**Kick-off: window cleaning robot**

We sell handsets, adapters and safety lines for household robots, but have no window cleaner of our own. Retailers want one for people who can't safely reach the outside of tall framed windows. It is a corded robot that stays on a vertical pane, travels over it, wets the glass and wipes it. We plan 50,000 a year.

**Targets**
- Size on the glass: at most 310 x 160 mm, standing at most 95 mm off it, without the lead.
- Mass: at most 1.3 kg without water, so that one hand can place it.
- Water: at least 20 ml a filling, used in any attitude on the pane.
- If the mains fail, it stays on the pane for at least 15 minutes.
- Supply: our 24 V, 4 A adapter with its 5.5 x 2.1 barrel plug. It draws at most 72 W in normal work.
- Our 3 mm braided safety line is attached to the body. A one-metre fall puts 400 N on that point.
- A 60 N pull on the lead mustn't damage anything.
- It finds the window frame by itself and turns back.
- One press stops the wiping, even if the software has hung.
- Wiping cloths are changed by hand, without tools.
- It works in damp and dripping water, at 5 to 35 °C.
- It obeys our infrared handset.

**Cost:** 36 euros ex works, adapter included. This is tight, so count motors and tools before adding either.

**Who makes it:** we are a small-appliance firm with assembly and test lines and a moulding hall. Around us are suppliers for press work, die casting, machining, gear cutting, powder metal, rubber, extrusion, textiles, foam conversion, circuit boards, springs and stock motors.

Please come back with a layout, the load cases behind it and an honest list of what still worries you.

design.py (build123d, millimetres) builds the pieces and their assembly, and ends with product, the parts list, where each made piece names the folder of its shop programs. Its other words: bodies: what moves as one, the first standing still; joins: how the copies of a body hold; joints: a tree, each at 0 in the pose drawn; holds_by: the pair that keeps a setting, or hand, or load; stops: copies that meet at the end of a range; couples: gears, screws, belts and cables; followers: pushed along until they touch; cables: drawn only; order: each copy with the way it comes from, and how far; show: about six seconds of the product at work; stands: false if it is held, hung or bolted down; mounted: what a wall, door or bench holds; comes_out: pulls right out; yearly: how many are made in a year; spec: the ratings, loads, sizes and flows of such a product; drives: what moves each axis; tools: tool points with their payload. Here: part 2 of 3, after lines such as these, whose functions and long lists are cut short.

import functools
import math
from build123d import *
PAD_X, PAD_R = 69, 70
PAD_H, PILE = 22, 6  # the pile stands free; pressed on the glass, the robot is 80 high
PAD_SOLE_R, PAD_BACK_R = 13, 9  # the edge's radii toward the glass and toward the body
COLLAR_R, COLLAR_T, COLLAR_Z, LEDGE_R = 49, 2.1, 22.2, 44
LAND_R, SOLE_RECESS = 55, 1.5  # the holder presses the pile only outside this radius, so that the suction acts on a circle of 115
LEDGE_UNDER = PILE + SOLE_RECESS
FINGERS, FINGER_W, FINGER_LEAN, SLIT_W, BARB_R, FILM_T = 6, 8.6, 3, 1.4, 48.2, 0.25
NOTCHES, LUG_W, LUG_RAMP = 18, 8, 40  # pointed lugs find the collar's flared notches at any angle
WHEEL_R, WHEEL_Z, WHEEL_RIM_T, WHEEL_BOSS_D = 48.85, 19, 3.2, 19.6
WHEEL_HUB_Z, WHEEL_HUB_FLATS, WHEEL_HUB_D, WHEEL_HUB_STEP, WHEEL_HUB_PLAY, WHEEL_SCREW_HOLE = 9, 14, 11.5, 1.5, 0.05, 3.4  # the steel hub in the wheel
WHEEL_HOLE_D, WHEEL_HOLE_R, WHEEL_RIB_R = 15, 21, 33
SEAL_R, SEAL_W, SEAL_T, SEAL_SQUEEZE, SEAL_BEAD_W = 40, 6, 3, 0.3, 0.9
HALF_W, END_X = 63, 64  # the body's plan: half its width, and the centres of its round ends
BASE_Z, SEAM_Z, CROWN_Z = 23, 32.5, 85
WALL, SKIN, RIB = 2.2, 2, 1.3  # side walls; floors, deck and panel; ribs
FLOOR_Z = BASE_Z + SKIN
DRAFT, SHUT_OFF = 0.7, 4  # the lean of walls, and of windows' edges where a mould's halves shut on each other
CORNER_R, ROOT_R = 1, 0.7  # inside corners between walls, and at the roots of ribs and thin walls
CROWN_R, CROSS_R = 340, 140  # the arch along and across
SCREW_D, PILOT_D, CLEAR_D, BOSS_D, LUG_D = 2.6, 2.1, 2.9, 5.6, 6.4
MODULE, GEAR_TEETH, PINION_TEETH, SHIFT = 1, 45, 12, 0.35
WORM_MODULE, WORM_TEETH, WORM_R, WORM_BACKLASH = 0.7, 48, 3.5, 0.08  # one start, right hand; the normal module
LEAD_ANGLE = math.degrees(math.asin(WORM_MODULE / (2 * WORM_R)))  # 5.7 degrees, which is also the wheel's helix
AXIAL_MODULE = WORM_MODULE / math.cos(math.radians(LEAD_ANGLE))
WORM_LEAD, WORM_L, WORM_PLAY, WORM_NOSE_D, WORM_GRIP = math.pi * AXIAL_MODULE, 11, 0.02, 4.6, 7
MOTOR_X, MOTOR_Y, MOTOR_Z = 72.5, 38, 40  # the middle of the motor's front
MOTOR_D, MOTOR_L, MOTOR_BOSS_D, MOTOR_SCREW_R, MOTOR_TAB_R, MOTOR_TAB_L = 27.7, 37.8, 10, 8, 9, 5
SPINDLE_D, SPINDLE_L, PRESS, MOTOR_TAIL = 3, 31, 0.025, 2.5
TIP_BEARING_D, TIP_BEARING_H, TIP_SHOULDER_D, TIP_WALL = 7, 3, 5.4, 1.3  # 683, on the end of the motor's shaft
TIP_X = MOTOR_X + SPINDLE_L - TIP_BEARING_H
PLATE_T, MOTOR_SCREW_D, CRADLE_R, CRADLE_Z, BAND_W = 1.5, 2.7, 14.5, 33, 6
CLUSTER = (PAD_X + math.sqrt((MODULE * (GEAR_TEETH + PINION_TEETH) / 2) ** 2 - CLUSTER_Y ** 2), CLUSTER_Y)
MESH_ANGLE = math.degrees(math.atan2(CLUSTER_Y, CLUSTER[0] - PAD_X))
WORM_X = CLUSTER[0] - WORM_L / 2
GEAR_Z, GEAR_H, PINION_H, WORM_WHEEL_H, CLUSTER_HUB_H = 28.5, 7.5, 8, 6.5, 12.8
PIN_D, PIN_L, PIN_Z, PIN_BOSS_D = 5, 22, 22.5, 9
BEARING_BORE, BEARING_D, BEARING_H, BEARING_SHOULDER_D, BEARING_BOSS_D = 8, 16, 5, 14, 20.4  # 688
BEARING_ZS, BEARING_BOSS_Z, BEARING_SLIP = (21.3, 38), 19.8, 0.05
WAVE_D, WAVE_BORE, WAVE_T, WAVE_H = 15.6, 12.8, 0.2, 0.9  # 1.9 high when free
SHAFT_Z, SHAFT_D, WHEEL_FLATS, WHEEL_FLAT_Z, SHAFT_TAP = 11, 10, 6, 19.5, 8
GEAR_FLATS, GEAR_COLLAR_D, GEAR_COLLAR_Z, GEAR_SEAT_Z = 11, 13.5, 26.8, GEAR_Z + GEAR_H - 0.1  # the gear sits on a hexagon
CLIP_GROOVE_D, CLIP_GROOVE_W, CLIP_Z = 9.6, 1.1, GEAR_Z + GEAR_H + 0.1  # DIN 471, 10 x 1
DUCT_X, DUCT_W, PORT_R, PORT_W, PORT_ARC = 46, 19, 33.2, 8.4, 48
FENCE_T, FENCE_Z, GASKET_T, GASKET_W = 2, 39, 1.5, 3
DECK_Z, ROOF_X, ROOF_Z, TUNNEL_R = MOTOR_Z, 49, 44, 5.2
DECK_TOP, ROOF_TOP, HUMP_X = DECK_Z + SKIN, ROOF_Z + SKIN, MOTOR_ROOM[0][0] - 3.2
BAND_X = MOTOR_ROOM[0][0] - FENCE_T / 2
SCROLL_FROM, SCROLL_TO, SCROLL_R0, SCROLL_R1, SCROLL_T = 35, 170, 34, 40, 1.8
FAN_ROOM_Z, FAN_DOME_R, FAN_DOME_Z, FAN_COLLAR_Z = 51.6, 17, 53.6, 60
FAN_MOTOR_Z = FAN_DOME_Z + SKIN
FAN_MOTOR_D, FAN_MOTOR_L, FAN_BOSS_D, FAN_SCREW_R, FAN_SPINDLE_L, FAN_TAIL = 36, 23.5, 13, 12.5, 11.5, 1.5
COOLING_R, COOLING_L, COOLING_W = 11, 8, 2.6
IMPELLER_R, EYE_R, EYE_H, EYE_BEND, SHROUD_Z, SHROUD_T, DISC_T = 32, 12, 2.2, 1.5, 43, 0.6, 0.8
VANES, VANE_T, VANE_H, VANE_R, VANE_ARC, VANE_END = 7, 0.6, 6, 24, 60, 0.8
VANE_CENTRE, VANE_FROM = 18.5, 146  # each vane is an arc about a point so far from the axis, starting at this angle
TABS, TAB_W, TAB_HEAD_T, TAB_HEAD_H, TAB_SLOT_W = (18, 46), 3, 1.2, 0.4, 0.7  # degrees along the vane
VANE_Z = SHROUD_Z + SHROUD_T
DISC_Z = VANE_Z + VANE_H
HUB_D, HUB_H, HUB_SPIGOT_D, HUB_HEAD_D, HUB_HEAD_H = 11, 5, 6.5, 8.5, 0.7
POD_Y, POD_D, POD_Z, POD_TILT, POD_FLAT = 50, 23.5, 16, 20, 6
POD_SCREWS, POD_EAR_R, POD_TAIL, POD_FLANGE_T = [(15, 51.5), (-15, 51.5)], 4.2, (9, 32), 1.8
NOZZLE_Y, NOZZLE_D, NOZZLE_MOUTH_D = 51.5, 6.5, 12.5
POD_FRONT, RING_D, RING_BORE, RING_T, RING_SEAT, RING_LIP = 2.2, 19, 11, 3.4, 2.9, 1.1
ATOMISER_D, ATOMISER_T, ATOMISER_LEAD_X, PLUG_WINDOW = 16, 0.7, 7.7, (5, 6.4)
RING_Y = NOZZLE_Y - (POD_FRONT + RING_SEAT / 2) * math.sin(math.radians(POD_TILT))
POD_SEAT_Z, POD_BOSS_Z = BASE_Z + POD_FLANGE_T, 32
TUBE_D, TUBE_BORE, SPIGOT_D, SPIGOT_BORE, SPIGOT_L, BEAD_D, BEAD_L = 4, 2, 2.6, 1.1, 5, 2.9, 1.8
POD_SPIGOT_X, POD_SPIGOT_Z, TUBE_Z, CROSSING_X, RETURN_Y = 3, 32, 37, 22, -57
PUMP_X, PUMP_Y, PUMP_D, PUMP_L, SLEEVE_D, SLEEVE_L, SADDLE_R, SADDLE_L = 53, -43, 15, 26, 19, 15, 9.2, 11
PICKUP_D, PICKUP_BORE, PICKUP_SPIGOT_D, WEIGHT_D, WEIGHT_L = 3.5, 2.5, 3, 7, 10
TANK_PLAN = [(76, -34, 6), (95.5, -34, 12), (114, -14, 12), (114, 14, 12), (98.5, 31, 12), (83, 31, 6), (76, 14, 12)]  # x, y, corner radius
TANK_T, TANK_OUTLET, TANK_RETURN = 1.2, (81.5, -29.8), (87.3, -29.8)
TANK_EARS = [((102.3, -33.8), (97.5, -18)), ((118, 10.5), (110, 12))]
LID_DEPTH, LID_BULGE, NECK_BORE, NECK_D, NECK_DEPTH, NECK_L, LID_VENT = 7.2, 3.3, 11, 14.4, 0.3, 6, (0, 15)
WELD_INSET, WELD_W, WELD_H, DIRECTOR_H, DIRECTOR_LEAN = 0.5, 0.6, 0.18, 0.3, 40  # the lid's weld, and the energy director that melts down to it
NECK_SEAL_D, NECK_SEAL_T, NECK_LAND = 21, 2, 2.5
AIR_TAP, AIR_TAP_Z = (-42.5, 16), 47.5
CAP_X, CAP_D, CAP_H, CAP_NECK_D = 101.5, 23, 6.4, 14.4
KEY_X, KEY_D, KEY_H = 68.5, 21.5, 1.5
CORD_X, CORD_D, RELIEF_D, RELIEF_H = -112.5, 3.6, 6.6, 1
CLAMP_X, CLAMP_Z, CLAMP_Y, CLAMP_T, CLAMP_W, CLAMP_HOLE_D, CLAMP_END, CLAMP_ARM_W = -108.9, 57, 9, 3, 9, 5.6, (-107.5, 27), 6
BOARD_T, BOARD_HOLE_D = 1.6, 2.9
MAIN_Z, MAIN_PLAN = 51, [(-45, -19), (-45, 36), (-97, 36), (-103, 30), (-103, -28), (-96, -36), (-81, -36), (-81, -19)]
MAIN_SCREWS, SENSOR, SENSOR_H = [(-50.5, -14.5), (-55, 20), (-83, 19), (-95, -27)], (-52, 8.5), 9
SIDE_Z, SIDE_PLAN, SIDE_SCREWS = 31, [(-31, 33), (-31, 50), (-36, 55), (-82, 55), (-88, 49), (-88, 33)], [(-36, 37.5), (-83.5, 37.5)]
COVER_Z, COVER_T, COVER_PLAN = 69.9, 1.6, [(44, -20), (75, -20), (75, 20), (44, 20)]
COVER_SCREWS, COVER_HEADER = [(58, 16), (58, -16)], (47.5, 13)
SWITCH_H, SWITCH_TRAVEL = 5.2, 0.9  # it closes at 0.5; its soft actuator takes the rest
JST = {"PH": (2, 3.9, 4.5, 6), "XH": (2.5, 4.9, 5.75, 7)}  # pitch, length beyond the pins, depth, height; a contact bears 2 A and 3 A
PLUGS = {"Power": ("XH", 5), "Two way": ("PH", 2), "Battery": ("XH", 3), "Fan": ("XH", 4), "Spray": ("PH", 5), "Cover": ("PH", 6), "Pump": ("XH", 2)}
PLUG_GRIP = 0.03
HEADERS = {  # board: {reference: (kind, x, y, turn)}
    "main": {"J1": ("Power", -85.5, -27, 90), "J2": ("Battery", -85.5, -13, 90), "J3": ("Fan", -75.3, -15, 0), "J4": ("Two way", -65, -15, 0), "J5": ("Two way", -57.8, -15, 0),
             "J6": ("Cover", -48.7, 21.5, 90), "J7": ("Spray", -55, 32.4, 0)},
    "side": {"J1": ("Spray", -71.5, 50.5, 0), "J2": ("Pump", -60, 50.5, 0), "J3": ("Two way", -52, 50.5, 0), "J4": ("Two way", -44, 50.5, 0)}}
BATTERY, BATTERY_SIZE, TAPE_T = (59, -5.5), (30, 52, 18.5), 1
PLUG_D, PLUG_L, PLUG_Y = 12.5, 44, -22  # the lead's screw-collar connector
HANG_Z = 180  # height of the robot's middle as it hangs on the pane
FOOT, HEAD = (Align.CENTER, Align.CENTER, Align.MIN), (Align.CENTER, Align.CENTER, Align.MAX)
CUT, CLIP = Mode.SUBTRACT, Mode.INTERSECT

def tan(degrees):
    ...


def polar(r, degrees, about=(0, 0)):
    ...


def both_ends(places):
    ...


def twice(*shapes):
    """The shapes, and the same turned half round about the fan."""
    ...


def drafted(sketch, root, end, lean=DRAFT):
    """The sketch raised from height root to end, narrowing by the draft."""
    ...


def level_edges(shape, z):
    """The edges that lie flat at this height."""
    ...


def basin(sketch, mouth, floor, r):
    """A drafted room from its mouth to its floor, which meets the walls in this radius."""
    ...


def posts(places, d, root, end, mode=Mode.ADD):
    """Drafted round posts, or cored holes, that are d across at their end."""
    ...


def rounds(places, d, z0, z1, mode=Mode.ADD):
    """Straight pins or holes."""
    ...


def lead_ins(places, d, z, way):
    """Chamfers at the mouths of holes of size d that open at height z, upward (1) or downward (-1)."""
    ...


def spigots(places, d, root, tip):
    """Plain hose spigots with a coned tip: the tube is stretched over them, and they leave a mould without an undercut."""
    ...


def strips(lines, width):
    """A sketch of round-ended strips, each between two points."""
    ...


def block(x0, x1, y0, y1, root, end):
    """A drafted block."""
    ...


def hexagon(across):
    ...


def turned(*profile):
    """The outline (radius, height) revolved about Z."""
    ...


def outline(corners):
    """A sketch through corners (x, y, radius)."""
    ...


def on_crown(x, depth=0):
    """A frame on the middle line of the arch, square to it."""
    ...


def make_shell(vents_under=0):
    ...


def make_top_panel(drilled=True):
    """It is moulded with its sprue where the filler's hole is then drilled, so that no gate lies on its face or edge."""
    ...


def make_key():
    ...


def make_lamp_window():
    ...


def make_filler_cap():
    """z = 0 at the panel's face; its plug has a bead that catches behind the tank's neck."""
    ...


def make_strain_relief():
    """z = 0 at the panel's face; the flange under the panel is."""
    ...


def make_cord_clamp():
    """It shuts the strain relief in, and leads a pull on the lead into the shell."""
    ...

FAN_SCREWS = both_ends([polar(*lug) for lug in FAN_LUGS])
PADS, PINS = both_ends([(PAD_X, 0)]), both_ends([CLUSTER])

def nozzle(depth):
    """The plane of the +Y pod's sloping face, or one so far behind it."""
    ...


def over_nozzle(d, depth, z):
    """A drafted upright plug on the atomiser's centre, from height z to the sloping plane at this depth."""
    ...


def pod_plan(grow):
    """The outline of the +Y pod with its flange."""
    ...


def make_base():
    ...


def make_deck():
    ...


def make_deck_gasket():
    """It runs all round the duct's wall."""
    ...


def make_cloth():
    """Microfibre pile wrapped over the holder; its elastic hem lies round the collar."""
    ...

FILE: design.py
def finger_windows():
    """The room under each finger's barb, open through the holder's sole; it narrows upward on all sides. The barb's 45 degree ramp lets go to a hand's pull."""
    low, top, inner, half = PILE - 1, WHEEL_Z + 0.9, BARB_R - 0.8, FINGER_W / 2 + 0.1
    flare, knee = (top - low) * tan(SHUT_OFF), (COLLAR_R + 0.15, WHEEL_Z - 0.2)
    with BuildPart() as window:
        with BuildSketch(Plane.XZ):
            Polygon((inner - flare, low), (knee[0] + (knee[1] - low) * tan(FINGER_LEAN), low), knee, (BARB_R - 0.15, top), (inner, top), align=None)
        extrude(amount=FINGER_W, both=True)
        add(radial_bar([(half + flare, low), (half, top)], LEDGE_R, COLLAR_R + 1), mode=CLIP)
    return [window.part.rotate(Axis.Z, 360 * k / FINGERS) for k in range(FINGERS)]


def sole_step(depth):
    """The two corners, from the inside outward, of the slope between the holder's recessed sole and its land, so deep in the wall."""
    shift = depth * tan(22.5)
    return [(LAND_R - SOLE_RECESS + shift, LEDGE_UNDER + depth), (LAND_R + shift, PILE + depth)]


def lug_outline(play):
    """The corners (across, height) of one side of a pointed lug, from its tip up to its flank."""
    half, shoulder = LUG_W / 2 + play, WHEEL_Z - SKIN - play
    return [(0.2 + play, shoulder - (LUG_W / 2 - 0.2) * tan(LUG_RAMP)), (half, shoulder)]


def radial_bar(side, r0, r1):
    """A bar along X from r0 to r1, whose section is this side and its mirror image."""
    with BuildPart() as bar:
        with BuildSketch(Plane.YZ.offset(r0)):
            Polygon(*side, *[(-y, z) for y, z in side[::-1]], align=None)
        extrude(amount=r1 - r0)
    return bar.part


def make_mop_holder():
    sole, rim, knee = LEDGE_UNDER + SKIN, PAD_R - PILE, PAD_R - PAD_SOLE_R
    outer, lean = COLLAR_R + COLLAR_T, (COLLAR_Z - sole) * tan(DRAFT)
    flank, mouth = LUG_W / 2 + 0.3, COLLAR_R * math.sin(math.pi / NOTCHES) - 0.1  # the mouths of the notches meet in ridges
    notch = [*lug_outline(0.25), (flank, COLLAR_Z - (mouth - flank) * tan(LUG_RAMP)), (mouth, COLLAR_Z), (mouth, COLLAR_Z + 1)]
    with BuildPart() as rib:  # the cloth is drawn over these
        with BuildSketch(Plane.XZ) as side:
            Polygon((outer - 1, sole - 1), *sole_step(1), (knee + 1, PILE + 1), (rim - 1.2, PAD_SOLE_R - 2), (rim - 1, PAD_H - PILE), (outer - 1, PAD_H - PILE), align=None)
            fillet(side.vertices().group_by(Axis.Y)[-1].sort_by(Axis.X)[-1], 2.5)
        extrude(amount=RIB, both=True)
        add(block(0, PAD_R, -RIB / 2 - 0.1, RIB / 2 + 0.1, PILE, COLLAR_Z), mode=CLIP)
    with BuildPart() as barb:
        with BuildSketch(Plane.XZ):
            Polygon((COLLAR_R + 0.6, WHEEL_Z - 1), (COLLAR_R + 0.6, COLLAR_Z), (COLLAR_R + 0.3, COLLAR_Z), (BARB_R, WHEEL_Z + 1.2), (BARB_R, WHEEL_Z - 1), align=None)
        extrude(amount=FINGER_W / 2 + 0.3, both=True)
    with BuildPart() as holder:
        with BuildSketch(Plane.XZ):
            with BuildLine():
                Polyline((knee, PILE + SKIN), *sole_step(SKIN)[::-1], (outer + 0.1, sole), (outer + 0.1 - lean, COLLAR_Z), (COLLAR_R + lean, COLLAR_Z), (COLLAR_R, sole),
                         (LEDGE_R, sole), (LEDGE_R, LEDGE_UNDER), *sole_step(0), (knee, PILE))
                RadiusArc((knee, PILE), (rim, PAD_SOLE_R), knee - rim)
                Line((rim, PAD_SOLE_R), (rim - SKIN, PAD_SOLE_R))
                RadiusArc((rim - SKIN, PAD_SOLE_R), (knee, PILE + SKIN), rim - SKIN - knee)
            make_face()
        revolve()
        for way in (1, -1):  # behind the teeth on either side of each finger
            with PolarLocations(0, FINGERS, way * 360 / NOTCHES):
                add(rib.part)
        with PolarLocations(0, FINGERS):
            add(barb.part)
        add(finger_windows(), mode=CUT)
        for y in (FINGER_W / 2, -FINGER_W / 2 - SLIT_W):
            with PolarLocations(0, FINGERS):
                add(block(BARB_R - 1, outer + 1, y - 0.15, y + SLIT_W + 0.15, COLLAR_Z + 1, sole + 0.6), mode=CUT)
        with PolarLocations(0, NOTCHES, 180 / NOTCHES):  # any of them takes a lug of the wheel
            add(radial_bar(notch, BARB_R - 2, outer + 1), mode=CUT)
    return holder.part


def make_holder_film():
    """It shuts the windows in the holder's sole, so that no air passes by the sealing land."""
    with BuildPart() as film:
        with BuildSketch():
            Circle(LAND_R - SOLE_RECESS - 0.2)
            Circle(LEDGE_R + 0.2, mode=CUT)
        extrude(amount=FILM_T)
    return film.part


def two_flats(d, across):
    with BuildSketch() as section:
        Circle(d / 2)
        Rectangle(d + 1, across, mode=CLIP)
    return section.sketch


def wheel_hub_form():
    """The hub's outside: the wheel grips its hexagon, and closes over the steps at both ends."""
    with BuildPart() as form:
        rounds([(0, 0)], WHEEL_HUB_D, WHEEL_HUB_Z, WHEEL_Z)
        extrude(hexagon(WHEEL_HUB_FLATS).moved(Pos(0, 0, WHEEL_HUB_Z + WHEEL_HUB_STEP)), WHEEL_Z - WHEEL_HUB_Z - 2 * WHEEL_HUB_STEP)
    return form.part


def make_wheel_hub():
    """The shaft's flats and the wheel screw bear on steel; the hexagon leads the peak torque into the wheel at 8 MPa."""
    with BuildPart() as hub:
        add(wheel_hub_form())
        with BuildSketch(Plane.XY.offset(SHAFT_Z)):
            add(two_flats(BEARING_BORE + WHEEL_HUB_PLAY, WHEEL_FLATS + WHEEL_HUB_PLAY))
        extrude(amount=WHEEL_Z - SHAFT_Z, mode=CUT)
        rounds([(0, 0)], WHEEL_SCREW_HOLE, WHEEL_HUB_Z, SHAFT_Z, CUT)
    return hub.part


def make_wheel():
    under, foot = WHEEL_Z - SKIN, LEDGE_UNDER + SKIN
    with BuildPart() as wheel:
        add(turned((0, under), (WHEEL_R - WHEEL_RIM_T, under), (WHEEL_R - WHEEL_RIM_T + 0.15, foot), (WHEEL_R - 0.65, foot), (WHEEL_R - 0.15, foot + 1), (WHEEL_R, under), (WHEEL_R, WHEEL_Z), (0, WHEEL_Z)))
        posts([(0, 0)], WHEEL_BOSS_D, under + 1, WHEEL_HUB_Z)
        add(turned((WHEEL_RIB_R - 0.75, under), (WHEEL_RIB_R - 0.6, foot), (WHEEL_RIB_R + 0.6, foot), (WHEEL_RIB_R + 0.75, under)))
        add(drafted(strips([(polar(WHEEL_BOSS_D / 2 - 0.8, a), polar(WHEEL_R - SKIN + 0.2, a)) for a in range(0, 360, 60)], RIB + 0.2), under + 0.5, foot + 0.5))
        fillet([e for e in level_edges(wheel, under) if math.hypot(*list(e @ 0.5)[:2]) < WHEEL_R - 1], ROOT_R)
        with BuildSketch(Plane.XY.offset(WHEEL_Z)):  # the felt seal's groove
            for r, mode in ((SEAL_W / 2 + RIB, Mode.ADD), (SEAL_W / 2, CUT), (-SEAL_W / 2, Mode.ADD), (-SEAL_W / 2 - RIB, CUT)):
                Circle(SEAL_R + r, mode=mode)
        extrude(amount=1.5)
        with PolarLocations(0, FINGERS, 180 / FINGERS):  # lugs that drive the holder
            add(radial_bar([*lug_outline(0), (LUG_W / 2, WHEEL_Z)], WHEEL_R - SKIN, COLLAR_R + COLLAR_T - 0.3))
        rounds([polar(WHEEL_HOLE_R, a) for a in range(30, 360, 60)], WHEEL_HOLE_D, under, WHEEL_Z, CUT)
        add(wheel_hub_form(), mode=CUT)
    return wheel.part


def make_wheel_seal():
    with BuildPart() as seal:
        with BuildSketch():
            Circle(SEAL_R + SEAL_W / 2)
            Circle(SEAL_R - SEAL_W / 2, mode=CUT)
        extrude(amount=SEAL_T)
    return seal.part


# Pad drive

def toothed(module, teeth, shift, backlash, first):
    """The outline of a 20 degree involute gear with a tooth at the angle first."""
    pitch = module * teeth / 2
    ground, tip, root = pitch * math.cos(math.radians(20)), pitch + module * (1 + shift), pitch - module * (1.25 - shift)

    def involute(r):
        a = math.acos(min(1, ground / r))
        return math.tan(a) - a

    def half(r):
        return math.degrees((module * (math.pi / 2 + 2 * shift * tan(20)) - backlash) / (2 * pitch) + involute(pitch) - involute(r))

    start, edges = max(ground, root), []
    radii = start, (start + tip) / 2, tip
    for k in range(teeth):
        a, b = first + 360 * k / teeth, first + 360 * (k + 1) / teeth
        edges += [Edge.make_three_point_arc(*[polar(r, a + way * half(r)) for r in radii]) for way in (-1, 1)]
        edges.append(Edge.make_line(polar(tip, a - half(tip)), polar(tip, a + half(tip))))
        edges.append(Edge.make_three_point_arc(polar(start, a + half(start)), polar(root if start > root + 0.05 else root - 0.05, (a + b) / 2), polar(start, b - half(start))))
    return Face(Wire(edges))


def make_output_gear():
    rim, hub = MODULE * GEAR_TEETH / 2 - 4, GEAR_FLATS / 2 + 3
    with BuildPart() as gear:
        extrude(toothed(MODULE, GEAR_TEETH, -SHIFT, 0.1, MESH_ANGLE), GEAR_H, dir=(0, 0, 1))
        with BuildSketch() as pockets:
            Circle(rim)
            Circle(hub, mode=CUT)
            with PolarLocations(rim / 2 + 2, 6):
                Rectangle(rim, RIB + 0.3, mode=CUT)
        extrude(pockets.sketch, (GEAR_H - SKIN) / 2, mode=CUT)
        extrude(pockets.sketch.moved(Pos(0, 0, GEAR_H)), -(GEAR_H - SKIN) / 2, mode=CUT)
        extrude(hexagon(GEAR_FLATS + 0.1), GEAR_H, mode=CUT)
        lead_ins([(0, 0)], GEAR_FLATS + 0.6, 0, -1)
    return gear.part


WORM_WHEEL_R = AXIAL_MODULE * WORM_TEETH / 2
WORM_WHEEL_TWIST = math.degrees(tan(LEAD_ANGLE) / WORM_WHEEL_R)  # for each mm of the face


def make_cluster_gear(toothed_wheel=True):
    """The worm wheel's teeth wind to the right at the worm's lead angle; one of them points at the worm's axis."""
    top, pitch_r, twist = PINION_H + WORM_WHEEL_H, WORM_WHEEL_R, WORM_WHEEL_TWIST
    with BuildPart() as gear:
        extrude(toothed(MODULE, PINION_TEETH, SHIFT, 0.1, MESH_ANGLE + 180 + 180 / PINION_TEETH), PINION_H, dir=(0, 0, 1))
        if toothed_wheel:
            teeth = toothed(AXIAL_MODULE, WORM_TEETH, 0, WORM_BACKLASH, 90 - twist * (MOTOR_Z - GEAR_Z - PINION_H))
            add(Solid.extrude_linear_with_rotation(teeth.moved(Pos(0, 0, PINION_H)), (0, 0, PINION_H), (0, 0, WORM_WHEEL_H), twist * WORM_WHEEL_H))
        else:
            rounds([(0, 0)], 2 * (pitch_r + AXIAL_MODULE), PINION_H, top)
        posts([(0, 0)], 2 * pitch_r - 6, top, PINION_H + 2.2, CUT)
        posts([(0, 0)], PIN_BOSS_D, PINION_H, CLUSTER_HUB_H)
        rounds([(0, 0)], PIN_D + 0.2, 0, top, CUT)
        lead_ins([(0, 0)], PIN_D + 0.2, 0, -1)
    return gear.part


WORM_TIP_R, WORM_ROOT_R = WORM_R + WORM_MODULE, WORM_R - 1.25 * WORM_MODULE
WORM_ROOT_W = WORM_LEAD / 2 + WORM_PLAY - 2 * (WORM_R - WORM_ROOT_R) * tan(20)


def make_worm():
    """z = 0 at the end toward the motor; a groove crosses +x opposite the wheel's middle. Its nose bears on the worm bearing's inner ring."""
    first = WORM_L / 2 % WORM_LEAD - 2 * WORM_LEAD
    wide = WORM_ROOT_W / 2 + (WORM_TIP_R + 0.2 - WORM_ROOT_R) * tan(20)
    with BuildPart() as groove:
        with BuildLine() as path:
            Helix(WORM_LEAD, WORM_LEAD, WORM_R)
        with BuildSketch(Plane.XZ):
            Polygon((WORM_ROOT_R, -WORM_ROOT_W / 2), (WORM_TIP_R + 0.2, -wide), (WORM_TIP_R + 0.2, wide), (WORM_ROOT_R, WORM_ROOT_W / 2), align=None)
        sweep(path=path.line, is_frenet=True)
    bore, guide, nose, end = (SPINDLE_D - PRESS) / 2, SPINDLE_D / 2 + 0.05, WORM_NOSE_D / 2, TIP_X - WORM_X
    with BuildPart() as worm:
        add(turned((guide, 0.35), (guide + 0.35, 0), (WORM_TIP_R - 1, 0), (WORM_TIP_R, 1), (WORM_TIP_R, WORM_L - 1), (WORM_TIP_R - 1, WORM_L), (nose, WORM_L), (nose, end),
                   (bore, end), (bore, end - WORM_GRIP), (guide, end - WORM_GRIP - 0.1)).rotate(Axis.Z, 100))
        for k in range(math.ceil(WORM_L / WORM_LEAD) + 2):
            add(groove.part.moved(Pos(0, 0, first + k * WORM_LEAD)), mode=CUT)
    return worm.part


def make_output_shaft():
    low, high = BEARING_ZS[0] + BEARING_H, BEARING_ZS[1]
    top, r, big, collar, groove = high + BEARING_H, BEARING_BORE / 2, SHAFT_D / 2, GEAR_COLLAR_D / 2, CLIP_GROOVE_D / 2
    with BuildPart() as shaft:
        add(turned((0, SHAFT_Z), (r - 0.5, SHAFT_Z), (r, SHAFT_Z + 0.5), (r, low), (big, low), (big, GEAR_COLLAR_Z), (collar, GEAR_COLLAR_Z), (collar, GEAR_Z), (big, GEAR_Z),
                   (big, CLIP_Z), (groove, CLIP_Z), (groove, CLIP_Z + CLIP_GROOVE_W), (big, CLIP_Z + CLIP_GROOVE_W), (big, high - 0.2), (big - 0.2, high),
                   (r, high), (r, top - 0.5), (r - 0.5, top), (0, top)))
        extrude(hexagon(GEAR_FLATS).moved(Pos(0, 0, GEAR_Z)), GEAR_SEAT_Z - GEAR_Z)
        with Locations(*[(0, way * (WHEEL_FLATS / 2 + 2), SHAFT_Z) for way in (1, -1)]):
            Box(2 * SHAFT_D, 4, WHEEL_FLAT_Z - SHAFT_Z, align=FOOT, mode=CUT)
        rounds([(0, 0)], 3, SHAFT_Z, SHAFT_Z + SHAFT_TAP, CUT)  # M3
        rounds([(0, 0)], 2.5, SHAFT_Z, SHAFT_Z + SHAFT_TAP + 2, CUT)
    return shaft.part


def make_motor_plate():
    """x across the body, y away from the glass; its square foot stands on the base's floor and takes the torque."""
    with BuildPart() as plate:
        with BuildSketch() as flat:
            Circle(MOTOR_D / 2)
            Rectangle(MOTOR_D, MOTOR_Z - FLOOR_Z, align=(Align.CENTER, Align.MAX))
            fillet(flat.vertices().group_by(Axis.Y)[0], 1)
            Circle(MOTOR_BOSS_D / 2 + 0.05, mode=CUT)
            with GridLocations(2 * MOTOR_SCREW_R, 0, 2, 1):
                Circle(MOTOR_SCREW_D / 2, mode=CUT)
        extrude(amount=PLATE_T)
    return plate.part


def make_drive_motor():
    """A 385 can motor: its front lies on z = 0, the shaft points to +z. The shaft's rear end lies open, for the anvil of the press."""
    with BuildPart() as motor:
        Cylinder(MOTOR_D / 2, MOTOR_L - 5.5, align=HEAD)
        fillet(motor.faces().sort_by(Axis.Z)[-1].edges(), 0.9)
        rounds([(0, 0)], MOTOR_D - 1, -MOTOR_L, 5.5 - MOTOR_L)
        rounds([(0, 0)], MOTOR_BOSS_D, -MOTOR_L - MOTOR_TAIL, 2)
        with Locations((MOTOR_TAB_R, 0, -MOTOR_L), (-MOTOR_TAB_R, 0, -MOTOR_L)):
            Box(0.4, 2.8, MOTOR_TAB_L, align=HEAD)
        rounds([(0, 0)], SPINDLE_D + 0.04, -MOTOR_L - MOTOR_TAIL, 2, CUT)
        rounds(both_ends([(MOTOR_SCREW_R, 0)]), 2.5, -3.5, 0, CUT)
    return motor.part


def spindle(inside, length):
    with BuildPart() as shaft:
        rounds([(0, 0)], SPINDLE_D, -inside, length)
        chamfer(shaft.edges().group_by(Axis.Z)[-1], 0.3)
    return shaft.part


def make_drive_motor_shaft():
    return spindle(MOTOR_L + MOTOR_TAIL, SPINDLE_L)


def sleeve(d, bore, length):
    with BuildPart() as tube:
        Cylinder(d / 2, length)
        Cylinder(bore / 2, length, mode=CUT)
    return tube.part


def make_motor_band():
    return sleeve(MOTOR_D + 2, MOTOR_D, BAND_W)


def inner_ring(bore, d, width):
    with BuildPart() as ring:
        add(turned((bore / 2, 0), (d / 2, 0), (d / 2, width), (bore / 2, width)))
    return ring.part


def outer_ring(inner_d, face_d, d, width):
    """With the seals, which lie a little inside its faces."""
    seal, face = inner_d / 2 + 0.05, face_d / 2
    with BuildPart() as ring:
        add(turned((seal, 0.3), (face, 0.3), (face, 0), (d / 2, 0), (d / 2, width), (face, width), (face, width - 0.3), (seal, width - 0.3)))
    return ring.part


def make_bearing_inner_ring():
    return inner_ring(BEARING_BORE, 10.6, BEARING_H)


def make_bearing_outer_ring():
    return outer_ring(10.6, 13.4, BEARING_D, BEARING_H)


def make_worm_bearing_inner_ring():
    return inner_ring(SPINDLE_D, 4.3, TIP_BEARING_H)


def make_worm_bearing_outer_ring():
    return outer_ring(4.3, 5.7, TIP_BEARING_D, TIP_BEARING_H)


def make_wave_washer():
    """Three waves, at their working height."""
    wave = (WAVE_H - WAVE_T) / 2
    rims = [Edge.make_spline([(*polar(d / 2, a), wave + wave * math.cos(math.radians(3 * a))) for a in range(0, 360, 10)], periodic=True) for d in (WAVE_BORE, WAVE_D)]
    with BuildPart() as washer:
        extrude(Face.make_surface_from_curves(*rims), amount=WAVE_T, dir=(0, 0, 1))
    return washer.part


def make_gear_pin():
    with BuildPart() as pin:
        Cylinder(PIN_D / 2, PIN_L, align=FOOT)
        chamfer(pin.edges().filter_by(GeomType.CIRCLE), 0.5)
    return pin.part


def make_circlip():
    inner, lug, width, gap = CLIP_GROOVE_D / 2, 3.3, 1.8, 2.4
    with BuildPart() as ring:
        with BuildSketch():
            with Locations((0, 0.2 * width)):
                Circle(inner + 0.8 * width)
            with Locations((0, -0.6 * inner)):
                Rectangle(gap + 6, inner + lug, align=(Align.CENTER, Align.MAX))
            Circle(inner + lug, mode=CLIP)
            Circle(inner, mode=CUT)
            Rectangle(gap, inner + 2 * lug, align=(Align.CENTER, Align.MAX), mode=CUT)
            with Locations((-2.7, -6), (2.7, -6)):
                Circle(0.75, mode=CUT)
        extrude(amount=1)
    return ring.part


# Fan

def scroll(grow):
    """Three points of the first volute's wall, so far outside its inner face."""
    return [polar(SCROLL_R0 + (SCROLL_R1 - SCROLL_R0) * t + grow, SCROLL_FROM + (SCROLL_TO - SCROLL_FROM) * t) for t in (0, 0.5, 1)]


def fan_plan(grow):
    with BuildSketch() as plan:
        with BuildLine():
            wall = scroll(grow)
            for way in (1, -1):
                ThreePointArc(*[(way * x, way * y) for x, y in wall])
                Line((way * wall[-1][0], way * wall[-1][1]), (-way * wall[0][0], -way * wall[0][1]))
        make_face()
    return plan.sketch


def fan_outlets():
    """The two openings between the volutes; the walls' ends lean."""
    with BuildSketch() as plan:
        Polygon((0, 0), polar(ROOF_X, SCROLL_TO), polar(ROOF_X, SCROLL_FROM + 180), align=None)
    return twice(*drafted(plan.sketch, DECK_TOP, FAN_ROOM_Z, SHUT_OFF))


def cooling_slots(z):
    """The back of the impeller draws air in at the motor's rear, over its windings, and out through these slots of motor and housing."""
    with BuildSketch(Plane.XY.offset(z)) as slots:
        with PolarLocations(COOLING_R, 4, 45):
            SlotOverall(COOLING_L, COOLING_W, rotation=90)
    return slots.sketch

def make_fan_housing():
    """Two volutes, open between the end of each and the tongue of the next; the deck is their floor."""
    top, collar = FAN_ROOM_Z + SCROLL_T, FAN_MOTOR_D / 2 + 0.2
    wall = Edge.make_three_point_arc(*scroll(0))
    with BuildPart() as volute:
        posts([list(wall.arc_center)[:2]], 2 * (wall.radius - (FAN_ROOM_Z - DECK_TOP) * tan(DRAFT)), DECK_TOP, FAN_ROOM_Z)
        fillet(level_edges(volute, FAN_ROOM_Z), CORNER_R)
        split(bisect_by=Plane((0, 0, 0), z_dir=polar(1, (SCROLL_FROM + SCROLL_TO) / 2)))
    with BuildPart() as housing:
        add(drafted(fan_plan(SCROLL_T + 0.15), DECK_TOP, top))
        add(turned((0, top), (collar + 3, top), (collar + 1.7, FAN_MOTOR_Z), (collar + 1.5, FAN_COLLAR_Z), (collar + 0.2, FAN_COLLAR_Z), (collar, FAN_MOTOR_Z), (0, FAN_MOTOR_Z)))
        fillet([e for e in level_edges(housing, top) if e.is_closed], CORNER_R)
        fillet(min(level_edges(housing, FAN_MOTOR_Z), key=lambda e: e.length), ROOT_R)
        with BuildSketch(Plane.XY.offset(DECK_TOP)):
            add(strips([(p, (p[0] * 0.85, p[1] * 0.85)) for p in FAN_SCREWS], LUG_D))
        extrude(amount=SKIN)
        add([*twice(volute.part), *fan_outlets()], mode=CUT)
        add(turned((0, FAN_ROOM_Z), (FAN_DOME_R + 1.5, FAN_ROOM_Z), (FAN_DOME_R, FAN_DOME_Z), (0, FAN_DOME_Z)), mode=CUT)
        rounds([(0, 0)], FAN_BOSS_D + 0.1, FAN_DOME_Z, FAN_MOTOR_Z, CUT)
        rounds(both_ends([(FAN_SCREW_R, 0)]), 3.4, FAN_DOME_Z, FAN_MOTOR_Z, CUT)
        extrude(cooling_slots(FAN_DOME_Z), SKIN, mode=CUT)
        rounds(FAN_SCREWS, CLEAR_D, DECK_TOP, DECK_TOP + SKIN, CUT)
    return housing.part


def make_fan_motor():
    """A brushless can motor with its driver inside: its front lies on z = 0, the shaft points to +z. The shaft's rear end lies open, for the anvil of the press."""
    with BuildPart() as motor:
        Cylinder(FAN_MOTOR_D / 2, FAN_MOTOR_L, align=HEAD)
        fillet(motor.edges().filter_by(GeomType.CIRCLE), 0.9)
        rounds([(0, 0)], FAN_BOSS_D, -FAN_MOTOR_L - FAN_TAIL, 2)
        extrude(cooling_slots(-FAN_MOTOR_L), FAN_MOTOR_L, mode=CUT)
        rounds([(0, 0)], SPINDLE_D + 0.04, -FAN_MOTOR_L - FAN_TAIL, 2, CUT)
        rounds(both_ends([(FAN_SCREW_R, 0)]), 3, -4, 0, CUT)
    return motor.part


def make_fan_motor_shaft():
    return spindle(FAN_MOTOR_L + FAN_TAIL, FAN_SPINDLE_L)


VANE_PLACES = [Rot(0, 0, 360 * k / VANES) * Pos(VANE_CENTRE, 0) * Rot(0, 0, VANE_FROM - VANE_ARC) for k in range(VANES)]
TAB_PLACES = [vane * Rot(0, 0, VANE_ARC - a) * Pos(VANE_R, 0) for vane in VANE_PLACES for a in TABS]


def make_impeller_disc():
    with BuildPart() as disc:
        with BuildSketch():
            Circle(IMPELLER_R)
            Circle(HUB_SPIGOT_D / 2 + 0.02, mode=CUT)
            with Locations(*TAB_PLACES):
                SlotCenterToCenter(TAB_W, TAB_SLOT_W, rotation=90, mode=CUT)
        extrude(amount=DISC_T)
    return disc.part


def shroud_form(t0, t1, rim):
    """A layer of the shroud, from t0 to t1 above its underside; the eye's collar points down."""
    centre, low = EYE_R + SHROUD_T + EYE_BEND, -EYE_H
    with BuildPart() as layer:
        with BuildSketch(Plane.XZ):
            with BuildLine():
                for t in (t0, t1):
                    Line((rim, t), (centre, t))
                    RadiusArc((centre, t), (centre - EYE_BEND - t, -EYE_BEND), -EYE_BEND - t)
                    Line((centre - EYE_BEND - t, -EYE_BEND), (centre - EYE_BEND - t, low))
                Line((rim, t0), (rim, t1))
                Line((centre - EYE_BEND - t0, low), (centre - EYE_BEND - t1, low))
            make_face()
        revolve()
    return layer.part


def make_impeller_shroud():
    with BuildPart() as shroud:
        add(shroud_form(0, SHROUD_T, IMPELLER_R))
        with BuildSketch():
            with Locations(*TAB_PLACES):
                SlotCenterToCenter(TAB_W, TAB_SLOT_W, rotation=90)
        extrude(amount=SHROUD_T, mode=CUT)
    return shroud.part


def make_impeller_vane(staked=True):
    """A curved strip about its own axis. Its tabs pass through disc and shroud, and are staked over."""
    def strip(thick, z0, z1, start, arc):
        with BuildSketch(Plane.XZ.rotated((0, 0, start))) as section:
            with Locations((VANE_R, (z0 + z1) / 2)):
                Rectangle(thick, z1 - z0)
        revolve(section.sketch, revolution_arc=arc)

    tab, proud = math.degrees(TAB_W / VANE_R), TAB_HEAD_H * (1 if staked else TAB_HEAD_T / VANE_T)
    with BuildPart() as vane:
        strip(VANE_T, 0, VANE_H, 0, VANE_ARC)
        with Locations(Pos(VANE_R, -VANE_END / 2), Rot(0, 0, VANE_ARC) * Pos(VANE_R, VANE_END / 2)):  # straight ends
            Box(VANE_T, VANE_END, VANE_H, align=FOOT)
        for start in (VANE_ARC - a - tab / 2 for a in TABS):
            strip(VANE_T, -SHROUD_T - proud, VANE_H + DISC_T + proud, start, tab)
            if staked:
                strip(TAB_HEAD_T, -SHROUD_T - proud, -SHROUD_T, start, tab)
                strip(TAB_HEAD_T, VANE_H + DISC_T, VANE_H + DISC_T + proud, start, tab)
    return vane.part


def make_impeller_hub(staked=True):
    """z = 0 at the shoulder under the disc; the spigot's end is staked over the disc."""
    bore, spigot, head = (SPINDLE_D - PRESS) / 2, HUB_SPIGOT_D / 2, HUB_HEAD_D / 2
    top = DISC_T + HUB_HEAD_H * (1 if staked else (head ** 2 - bore ** 2) / (spigot ** 2 - bore ** 2))
    end = [(spigot, DISC_T), (head, DISC_T), (head, top)] if staked else [(spigot, top)]
    with BuildPart() as hub:
        add(turned((bore, -HUB_H), (HUB_D / 2, -HUB_H), (HUB_D / 2, 0), (spigot, 0), *end, (bore + 0.3, top), (bore, top - 0.3)))
    return hub.part


# Spray

def make_nozzle_pod():
    with BuildPart() as pod:
        posts([(0, POD_Y)], POD_D - 0.2, BASE_Z + 1, POD_Z)
        split(bisect_by=nozzle(0))
        fillet([e for e in pod.edges() if e.center().Z < BASE_Z - 0.5 and e.length > POD_FLAT + 3], 0.6)
        with BuildSketch(Plane.XY.offset(BASE_Z)):
            add(pod_plan(0))
        extrude(amount=POD_FLANGE_T)
        add(over_nozzle(RING_D + 0.2, POD_FRONT, SEAM_Z - 6), mode=CUT)
        with Locations(nozzle(-0.2)):
            Cone(NOZZLE_MOUTH_D / 2 + 0.3, NOZZLE_D / 2 - 0.5, POD_FRONT, align=FOOT, mode=CUT)
        rounds([(0, nozzle(POD_FRONT - 0.3).origin.Y)], NOZZLE_D, POD_Z, POD_SEAT_Z, CUT)
        rounds(POD_SCREWS, 2.5, BASE_Z, POD_SEAT_Z, CUT)
        with Locations(*[(x, y, BASE_Z) for x, y in POD_SCREWS]):
            Cone(2.3, 1.1, 1.2, align=FOOT, mode=CUT)
    return pod.part


def make_atomiser_ring():
    """Drawn free; the pod squeezes it against the base. Behind the disc it forms the water chamber."""
    r, bore, disc = RING_D / 2, RING_BORE / 2, ATOMISER_D / 2
    with BuildPart() as ring:
        add(turned((bore, 0), (r - 0.5, 0), (r, 0.5), (r, RING_T - 0.5), (r - 0.5, RING_T), (bore, RING_T),
                   (bore, RING_LIP + ATOMISER_T), (disc, RING_LIP + ATOMISER_T), (disc, RING_LIP), (bore, RING_LIP)))
        extrude(strips([((ATOMISER_LEAD_X, 0), (r, 0))], 1.7).moved(Pos(0, 0, RING_LIP + 0.2)), RING_T, mode=CUT)  # the leads are laid into this notch
    return ring.part


def make_atomiser():
    with BuildPart() as disc:
        add(turned((0.5, ATOMISER_T - 0.6), (2, ATOMISER_T - 0.2), (3.9, ATOMISER_T - 0.2), (3.9, 0), (ATOMISER_D / 2, 0), (ATOMISER_D / 2, ATOMISER_T), (2, ATOMISER_T), (0.5, ATOMISER_T - 0.4)))
    return disc.part


def tank_plan(inset, depth=None):
    """The tank's outline from above, or as it lies in the sloping plane so deep under the filler."""
    corners = TANK_PLAN
    if depth:
        lean = math.asin(CAP_X / CROWN_R)
        corners = [((x - on_crown(CAP_X, depth).position.X) / math.cos(lean), y, r) for x, y, r in TANK_PLAN]
    with BuildSketch() as plan:
        add(outline(corners))
        if inset:
            offset(amount=-inset)
    return plan.sketch


def make_tank():
    floor = ROOF_TOP + TANK_T
    with BuildPart() as tank:
        add(drafted(tank_plan(0), ROOF_TOP, COVER_Z + 1))
        with BuildSketch(Plane.XY.offset(ROOF_TOP)):
            add(strips([(p, (p[0] + (CAP_X - 10 - p[0]) * 0.25, p[1] * 0.85)) for p, _ in TANK_EARS], LUG_D))
        extrude(amount=SKIN)
        add(basin(tank_plan(TANK_T), COVER_Z + 1, floor, ROOT_R), mode=CUT)
        split(bisect_by=Plane(on_crown(CAP_X, LID_DEPTH + TANK_T + WELD_H)), keep=Keep.BOTTOM)
        spigots([TANK_OUTLET, TANK_RETURN], SPIGOT_D, ROOF_TOP, ROOF_TOP - SPIGOT_L)
        spigots([TANK_OUTLET], PICKUP_SPIGOT_D, floor, floor + SPIGOT_L - 1)
        rounds([TANK_OUTLET, TANK_RETURN], SPIGOT_BORE, ROOF_TOP - SPIGOT_L, floor + SPIGOT_L, CUT)
        rounds([p for p, _ in TANK_EARS], CLEAR_D, ROOF_TOP, ROOF_TOP + SKIN, CUT)
    return tank.part


def lid_bulge(inset):
    with BuildSketch() as plan:
        with Locations((-3.5, 0)):
            RectangleRounded(28 - 2 * inset, 40 - 2 * inset, 9 - inset)
    return plan.sketch


def make_tank_lid(welded=True):
    """z = 0 on its top, on the filler's axis. The neck comes up through the panel, so that the tank overflows outside."""
    seam, neck_top = LID_DEPTH + TANK_T, LID_DEPTH - NECK_DEPTH
    high, lean = (WELD_H, DRAFT) if welded else (DIRECTOR_H, DIRECTOR_LEAN)
    with BuildPart() as lid:
        add(drafted(tank_plan(WELD_INSET, seam), -TANK_T, -TANK_T - high, lean))  # the ridge that is welded ultrasonically to the tank's rim
        add(drafted(tank_plan(WELD_INSET + WELD_W - high * tan(lean), seam), -TANK_T - high, -TANK_T, lean), mode=CUT)
        extrude(tank_plan(0.25, seam), -TANK_T, dir=(0, 0, 1))
        with BuildSketch(Plane.XY.offset(-TANK_T)):  # the lip that locates it for welding
            add(tank_plan(TANK_T + 0.6, seam))
            add(tank_plan(TANK_T + 1.6, seam), mode=CUT)
        extrude(amount=-0.9)
        add(drafted(lid_bulge(0), 0, LID_BULGE))
        add(drafted(lid_bulge(TANK_T), -TANK_T, LID_BULGE - TANK_T), mode=CUT)
        posts([(0, 0)], NECK_D, LID_BULGE - 0.5, neck_top)
        posts([(0, 0)], NECK_D, LID_BULGE - 0.5, neck_top - NECK_L)
        rounds([(0, 0)], NECK_BORE, -TANK_T, neck_top, CUT)
        lead_ins([(0, 0)], NECK_BORE, neck_top, 1)
        rounds([LID_VENT], 2, 0, LID_BULGE, CUT)
    return lid.part


def make_neck_seal():
    """Closed-cell foam round the tank's neck, which the panel squeezes by a third."""
    with BuildPart() as seal:
        with BuildSketch():
            Circle(NECK_SEAL_D / 2)
            Circle(NECK_D / 2, mode=CUT)
        extrude(amount=NECK_SEAL_T)
    return seal.part


def make_vent_patch():  # lets air into the tank and no water out
    with BuildPart() as patch:
        Cylinder(3.5, 0.25, align=FOOT)
    return patch.part


def make_pump():
    """An in-line solenoid pump along z, about its middle."""
    r, end, bore, stem = PUMP_D / 2, PUMP_L / 2, SPIGOT_BORE / 2, BEAD_D / 2 - 0.15
    half = [(r, end - 4), (r - 1.5, end - 3.5), (r - 2.5, end), (stem, end), (stem, end + SPIGOT_L - BEAD_L), (BEAD_D / 2, end + SPIGOT_L - BEAD_L),
            (TUBE_BORE / 2, end + SPIGOT_L), (bore, end + SPIGOT_L)]
    with BuildPart() as pump:
        add(turned(*half, *[(x, -z) for x, z in half[::-1]]))
    return pump.part


def make_pump_sleeve():
    return sleeve(SLEEVE_D, PUMP_D, SLEEVE_L)


def hose(radius, *corners, d=TUBE_D, bore=TUBE_BORE):
    """Silicone tube along these corners, with bends of this radius."""
    with BuildPart() as tube:
        with BuildLine() as path:
            FilletPolyline(*corners, radius=radius)
        with BuildSketch(Plane(corners[0], z_dir=Vector(corners[1]) - Vector(corners[0]))):
            Circle(d / 2)
            Circle(bore / 2, mode=CUT)
        sweep(path=path.line)
    return tube.part


# The water goes round: pick-up, pump, far nozzle, near nozzle, and back to the tank. It carries the air out, and no pressure builds up behind the discs.

def on_pod(x, y):
    """A tube's way down on to a pod's spigot."""
    return (x, y, TUBE_Z + 0.5), (x, y, POD_SPIGOT_Z - SPIGOT_L)


def under_tank(x, y):
    """A tube's way down from a spigot of the tank."""
    return (x, y, ROOF_TOP - 0.3), (x, y, TUBE_Z - 1.5)


def pickup_way():
    """The limp tube in the tank, as it lies with the filler uppermost; its weight follows the water to any side."""
    (x, y), floor = TANK_OUTLET, ROOF_TOP + TANK_T
    low, z = TANK_PLAN[0][0] + TANK_T + WEIGHT_D / 2 + 0.4, floor + 9.5
    return (x, y, floor + 0.3), (x, y, z), (x + 12, y + 13, z), (low, -5, z), (low, 4, z)


def make_pickup_tube():
    return hose(5, *pickup_way(), d=PICKUP_D, bore=PICKUP_BORE)


def make_pickup_weight():
    """z = 0 where the tube ends."""
    r, stem, bore = WEIGHT_D / 2, PICKUP_SPIGOT_D / 2, SPIGOT_BORE / 2
    with BuildPart() as weight:
        add(turned((bore, -4), (TUBE_BORE / 2, -4), (stem, -3), (stem, 0), (r - 1.5, 0), (r, 1.5), (r, WEIGHT_L - 1.5), (r - 1.5, WEIGHT_L), (bore, WEIGHT_L)))
    return weight.part


def make_feed_tube():
    return hose(5, *under_tank(*TANK_OUTLET), (TANK_OUTLET[0], PUMP_Y, TUBE_Z), (PUMP_X + PUMP_L / 2 + 0.3, PUMP_Y, TUBE_Z))


def make_far_tube():
    return hose(5.5, (PUMP_X - PUMP_L / 2 - 0.3, PUMP_Y, TUBE_Z), (CROSSING_X, PUMP_Y, TUBE_Z), (CROSSING_X, DUCT_W + 6, TUBE_Z), *on_pod(POD_SPIGOT_X, RING_Y))


def make_link_tube():
    return hose(5.5, *on_pod(-POD_SPIGOT_X, RING_Y)[::-1], (-CROSSING_X, DUCT_W + 6, TUBE_Z), (-CROSSING_X, -DUCT_W - 6, TUBE_Z), *on_pod(-POD_SPIGOT_X, -RING_Y))


def make_return_tube():
    x = TANK_RETURN[0]
    return hose(5.5, *under_tank(*TANK_RETURN), (x, -50, TUBE_Z), (END_X + 4, RETURN_Y, TUBE_Z), (PUMP_X - PUMP_L / 2, RETURN_Y, TUBE_Z), (CROSSING_X + 5, -RING_Y, TUBE_Z),
                *on_pod(POD_SPIGOT_X, -RING_Y))


def make_pressure_tube():
    top = MAIN_Z + BOARD_T + SENSOR_H + 6.5
    return hose(5.5, (*AIR_TAP, AIR_TAP_Z - SPIGOT_L), (*AIR_TAP, top), (*SENSOR, top), (*SENSOR, MAIN_Z + BOARD_T + SENSOR_H - 4.5))


# Electrics

def bare_board(plan, thickness, holes):
    with BuildPart() as board:
        with BuildSketch():
            add(outline([(x, y, 1.5) for x, y in plan]))
            for place, d in holes:
                with Locations(place):
                    Circle(d / 2, mode=CUT)
        extrude(amount=thickness, dir=(0, 0, 1))
    return board.part


def make_main_board():
    return bare_board(MAIN_PLAN, BOARD_T, [(p, BOARD_HOLE_D) for p in MAIN_SCREWS])


def make_side_board():
    return bare_board(SIDE_PLAN, BOARD_T, [(p, BOARD_HOLE_D) for p in SIDE_SCREWS])


def make_cover_board():
    return bare_board(COVER_PLAN, COVER_T, [(p, BOARD_HOLE_D) for p in COVER_SCREWS])


def header_size(kind):
    """Length, depth and height of a JST header."""
    series, ways = PLUGS[kind]
    pitch, ends, depth, height = JST[series]
    return (ways - 1) * pitch + ends, depth, height


def pin_place(board, reference, pin):
    """Where this pin of a header lies, counted from 0."""
    kind, x, y, turn = HEADERS[board][reference]
    series, ways = PLUGS[kind]
    return polar((pin - (ways - 1) / 2) * JST[series][0], turn, (x, y))


def make_header(kind):
    length, depth, height = header_size(kind)
    with BuildPart() as header:
        Box(length, depth, height, align=FOOT)
        with Locations((0, 0, 1.8)):
            Box(length - 1, depth - 1, height, align=FOOT, mode=CUT)
        with Locations((0, depth / 2, 2.5)):  # keyway
            Box(length - 3.6, 2, height, align=FOOT, mode=CUT)
    return header.part


def make_plug(kind):
    length, depth, height = header_size(kind)
    with BuildPart() as plug:
        with Locations((0, 0, 1.8)):
            Box(length - 1 + PLUG_GRIP, depth - 1 + PLUG_GRIP, height - 1.8, align=FOOT)
        with Locations((0, depth / 2 - 0.5, 2.7)):  # key
            Box(length - 3.8, 1, height - 2.7, align=FOOT)
        with Locations((0, 0, height)):
            Box(length - 0.1, depth, 2, align=FOOT)
    return plug.part


def make_cover_connector():
    """A six-way JST GH side-entry header with its plug, which points to -x."""
    with BuildPart() as connector:
        Box(4.1, 10.75, 4.25, align=FOOT)
        with Locations((-3.5, 0, 0.4)):
            Box(3, 8.75, 3.4, align=FOOT)
    return connector.part


def make_pressure_sensor():
    with BuildPart() as sensor:
        Box(7, 7, 3.5, align=FOOT)
        rounds([(0, 0)], BEAD_D, 3.5, SENSOR_H)
        rounds([(0, 0)], SPIGOT_BORE, 3, SENSOR_H, CUT)
    return sensor.part


def make_switch_body():
    with BuildPart() as body:
        Box(6.2, 6.2, 2.6, align=FOOT)
        with GridLocations(0, 4, 1, 2):
            Box(6.9, 0.7, 1.2, align=FOOT)
        rounds([(0, 0)], 3, 0.8, 2.6, CUT)
    return body.part


def make_switch_button():
    with BuildPart() as button:
        rounds([(0, 0)], 2.8, 1.8, SWITCH_H)
        chamfer(button.faces().sort_by(Axis.Z)[-1].edges(), 0.3)
    return button.part


def make_supply_plug():
    """It takes the adapter's 5.5 x 2.1 barrel plug, and the collar screws on to it; z = 0 where the lead enters."""
    r = PLUG_D / 2
    with BuildPart() as plug:
        add(turned((0, 0), (2.7, 0), (3.8, 12), (r - 0.8, 14), (r - 0.8, PLUG_L - 11), (r, PLUG_L - 10.5), (r, PLUG_L - 0.6), (r - 0.6, PLUG_L),
                   (2.8, PLUG_L), (2.8, PLUG_L - 10), (1, PLUG_L - 10), (1, PLUG_L - 2), (0, PLUG_L - 2)))
    return plug.part


def make_battery():
    with BuildPart() as pack:
        Box(*BATTERY_SIZE, align=FOOT)
        fillet(pack.edges().filter_by(Axis.Y), 3.5)
        fillet(pack.faces().filter_by(Axis.Y).edges(), 1.5)
    return pack.part


def make_battery_tape():
    with BuildPart() as tape:
        with BuildSketch():
            RectangleRounded(BATTERY_SIZE[0] - 10, BATTERY_SIZE[1] - 16, 2)
        extrude(amount=TAPE_T)
    return tape.part


# Screws: the origin is under a pan head or on top of a countersunk one, the shank points to -z

def cross_recess(d, top):
    for turn in (0, 90):
        with Locations((0, 0, top)):
            Box(0.95 * d, 0.22 * d, 0.9 * d, rotation=(0, 0, turn), mode=CUT)


def pan_screw(d, length, head_d, head_h, point):
    with BuildPart() as screw:
        add(turned((0, -length), (max(d / 2 - point / 2, 0.25), -length), (d / 2, point - length), (d / 2, 0), (head_d / 2, 0), (head_d / 2, 0.5 * head_h), (0.33 * head_d, head_h), (0, head_h)))
        cross_recess(d, head_h)
    return screw.part


def make_tapping_screw(length):
    return pan_screw(SCREW_D, length, 4.94, 2.16, 2.08)


def make_pod_screw():
    with BuildPart() as screw:
        add(turned((0, -6.5), (0.2, -6.5), (1.1, -5), (1.1, -1.1), (2.2, 0), (0, 0)))
        cross_recess(2.2, 0)
    return screw.part


# Where the pieces go

ROBOT = Plane((0, 0, HANG_Z), x_dir=(0, 0, 1), z_dir=(-1, 0, 0)).location  # upright, on a pane at x = 0
ENDS = [ROBOT, ROBOT * Rot(0, 0, 180)]
AXES = [end * Pos(PAD_X, 0) for end in ENDS]
MOTORS = [end * Plane((MOTOR_X, MOTOR_Y, MOTOR_Z), x_dir=(0, 1, 0), z_dir=(1, 0, 0)).location for end in ENDS]
FAN = ROBOT * Pos(0, 0, FAN_MOTOR_Z) * Rot(180, 0, 0)
RINGS = [end * nozzle(POD_FRONT - (RING_T - RING_SEAT) / 2).location for end in ENDS]
PUMP = ROBOT * Pos(PUMP_X, PUMP_Y, TUBE_Z) * Rot(0, 90, 0)
LID = ROBOT * on_crown(CAP_X, LID_DEPTH)
SWITCH = ROBOT * Pos(KEY_X, 0, COVER_Z + COVER_T) * Rot(0, 0, 90)
CORD = [on_crown(CORD_X, depth).position for depth in (18, 13, -10.4)]  # where its cores part, its sheath ends, and it bends down
BOARD_TOPS = {"main": MAIN_Z + BOARD_T, "side": SIDE_Z + BOARD_T}


def down(places, z):
    """Screws driven toward the glass."""
    return [ROBOT * Pos(x, y, z) for x, y in places]


def up(places, z):
    """Screws driven from the glass side."""
    return [ROBOT * Pos(x, y, z) * Rot(180, 0, 0) for x, y in places]


def sockets(kind):
    return [ROBOT * Pos(x, y, BOARD_TOPS[board]) * Rot(0, 0, turn) for board in HEADERS for its, x, y, turn in HEADERS[board].values() if its == kind]


if __name__ == "__main__":
    def copies(piece, places):
        return [place * piece for place in places]

    short_screw, screw, long_screw = (make_tapping_screw(length) for length in (7, 8, 10))
    assembly = Compound(children=[
        ROBOT * make_base(),  # Base-1
        ROBOT * make_shell(),  # Shell-1
        ROBOT * make_top_panel(),  # Top panel-1
        ROBOT * make_deck(),  # Deck-1
        ROBOT * Pos(0, 0, DECK_Z - GASKET_T) * make_deck_gasket(),  # Deck gasket-1
        *copies(make_cloth(), AXES),  # Cloth
        *copies(make_mop_holder(), AXES),  # Mop holder
        *copies(make_holder_film(), [axis * Pos(0, 0, LEDGE_UNDER - FILM_T) for axis in AXES]),  # Holder film
        *copies(make_wheel(), AXES),  # Wheel
        *copies(make_wheel_hub(), AXES),  # Wheel hub
        *copies(make_wheel_seal(), [axis * Pos(0, 0, WHEEL_Z) for axis in AXES]),  # Wheel seal
        *copies(pan_screw(3, 8, 5.6, 2.4, 0.4), up(PADS, WHEEL_HUB_Z)),  # Wheel screw
        *copies(make_output_shaft(), AXES),  # Output shaft
        *copies(make_output_gear(), [axis * Pos(0, 0, GEAR_Z) for axis in AXES]),  # Output gear
        *copies(make_circlip(), [axis * Pos(0, 0, CLIP_Z + 0.05) * Rot(0, 0, 90) for axis in AXES]),  # Circlip
        *copies(make_bearing_inner_ring(), [axis * Pos(0, 0, z) for axis in AXES for z in BEARING_ZS]),  # Bearing inner ring
        *copies(make_bearing_outer_ring(), [axis * Pos(0, 0, z) for axis in AXES for z in BEARING_ZS]),  # Bearing outer ring
        *copies(make_wave_washer(), [axis * Pos(0, 0, BEARING_ZS[1] + BEARING_H) for axis in AXES]),  # Wave washer
        *copies(make_gear_pin(), [end * Pos(*CLUSTER, PIN_Z) for end in ENDS]),  # Gear pin
        *copies(make_cluster_gear(), [end * Pos(*CLUSTER, GEAR_Z) for end in ENDS]),  # Cluster gear
        *copies(make_drive_motor(), MOTORS),  # Drive motor
        *copies(make_drive_motor_shaft(), MOTORS),  # Drive motor shaft
        *copies(make_worm(), [motor * Pos(0, 0, WORM_X - MOTOR_X) * Rot(0, 0, 180) for motor in MOTORS]),  # Worm
        *copies(make_worm_bearing_inner_ring(), [motor * Pos(0, 0, TIP_X - MOTOR_X) for motor in MOTORS]),  # Worm bearing inner ring
        *copies(make_worm_bearing_outer_ring(), [motor * Pos(0, 0, TIP_X - MOTOR_X) for motor in MOTORS]),  # Worm bearing outer ring
        *copies(make_motor_plate(), MOTORS),  # Motor plate
        *copies(pan_screw(2.5, 4, 5, 2.1, 0.3), [motor * Pos(x, 0, PLATE_T) for motor in MOTORS for x in (MOTOR_SCREW_R, -MOTOR_SCREW_R)]),  # Motor screw
        *copies(make_motor_band(), [motor * Pos(0, 0, BAND_X - MOTOR_X) for motor in MOTORS]),  # Motor band
        ROBOT * make_fan_housing(),  # Fan housing-1
        FAN * make_fan_motor(),  # Fan motor-1
        FAN * make_fan_motor_shaft(),  # Fan motor shaft-1
        *copies(pan_screw(3, 5, 5.6, 2.4, 0.4), up(both_ends([(FAN_SCREW_R, 0)]), FAN_DOME_Z)),  # Fan motor screw
        ROBOT * Pos(0, 0, DISC_Z) * make_impeller_disc(),  # Impeller disc-1
        ROBOT * Pos(0, 0, DISC_Z) * make_impeller_hub(),  # Impeller hub-1
        ROBOT * Pos(0, 0, SHROUD_Z) * make_impeller_shroud(),  # Impeller shroud-1
        *copies(make_impeller_vane(), [ROBOT * Pos(0, 0, VANE_Z) * place for place in VANE_PLACES]),  # Impeller vane
        *copies(make_nozzle_pod(), ENDS),  # Nozzle pod
        *copies(make_atomiser_ring(), RINGS),  # Atomiser ring
        *copies(make_atomiser(), [ring * Pos(0, 0, RING_LIP) for ring in RINGS]),  # Atomiser
        *copies(make_pod_screw(), up(both_ends(POD_SCREWS), BASE_Z + 0.1)),  # Pod screw
        ROBOT * make_tank(),  # Tank-1
        LID * make_tank_lid(),  # Tank lid-1
        LID * Pos(*LID_VENT, LID_BULGE) * make_vent_patch(),  # Vent patch-1
        LID * Pos(0, 0, LID_BULGE) * make_neck_seal(),  # Neck seal-1
        ROBOT * on_crown(CAP_X) * make_filler_cap(),  # Filler cap-1
        PUMP * make_pump(),  # Pump-1
        PUMP * make_pump_sleeve(),  # Pump sleeve-1
        ROBOT * make_pickup_tube(),  # Pickup tube-1
        ROBOT * Pos(*pickup_way()[-1]) * Rot(-90, 0, 0) * make_pickup_weight(),  # Pickup weight-1
        ROBOT * make_feed_tube(),  # Feed tube-1
        ROBOT * make_link_tube(),  # Link tube-1
        ROBOT * make_return_tube(),  # Return tube-1
        ROBOT * make_far_tube(),  # Far tube-1
        ROBOT * make_pressure_tube(),  # Pressure tube-1
        ROBOT * make_key(),  # Key-1
        ROBOT * make_lamp_window(),  # Lamp window-1
        ROBOT * on_crown(CORD_X) * make_strain_relief(),  # Strain relief-1
        ROBOT * Pos(0, 0, CLAMP_Z - CLAMP_T) * make_cord_clamp(),  # Cord clamp-1
        ROBOT * Pos(0, 0, MAIN_Z) * make_main_board(),  # Main board-1
        ROBOT * Pos(0, 0, SIDE_Z) * make_side_board(),  # Side board-1
        ROBOT * Pos(0, 0, COVER_Z) * make_cover_board(),  # Cover board-1
        ROBOT * Pos(*SENSOR, BOARD_TOPS["main"]) * make_pressure_sensor(),  # Pressure sensor-1
        SWITCH * make_switch_body(),  # Switch body-1
        SWITCH * make_switch_button(),  # Switch button-1
        ROBOT * Pos(*COVER_HEADER, COVER_Z + COVER_T) * make_cover_connector(),  # Cover connector-1
        *copies(make_header("Power"), sockets("Power")),  # Power header
        *copies(make_plug("Power"), sockets("Power")),  # Power plug
        *copies(make_header("Two way"), sockets("Two way")),  # Two way header
        *copies(make_plug("Two way"), sockets("Two way")),  # Two way plug
        *copies(make_header("Battery"), sockets("Battery")),  # Battery header
        *copies(make_plug("Battery"), sockets("Battery")),  # Battery plug
        *copies(make_header("Fan"), sockets("Fan")),  # Fan header
        *copies(make_plug("Fan"), sockets("Fan")),  # Fan plug
        *copies(make_header("Spray"), sockets("Spray")),  # Spray header
        *copies(make_plug("Spray"), sockets("Spray")),  # Spray plug
        *copies(make_header("Cover"), sockets("Cover")),  # Cover header
        *copies(make_plug("Cover"), sockets("Cover")),  # Cover plug
        *copies(make_header("Pump"), sockets("Pump")),  # Pump header
        *copies(make_plug("Pump"), sockets("Pump")),  # Pump plug
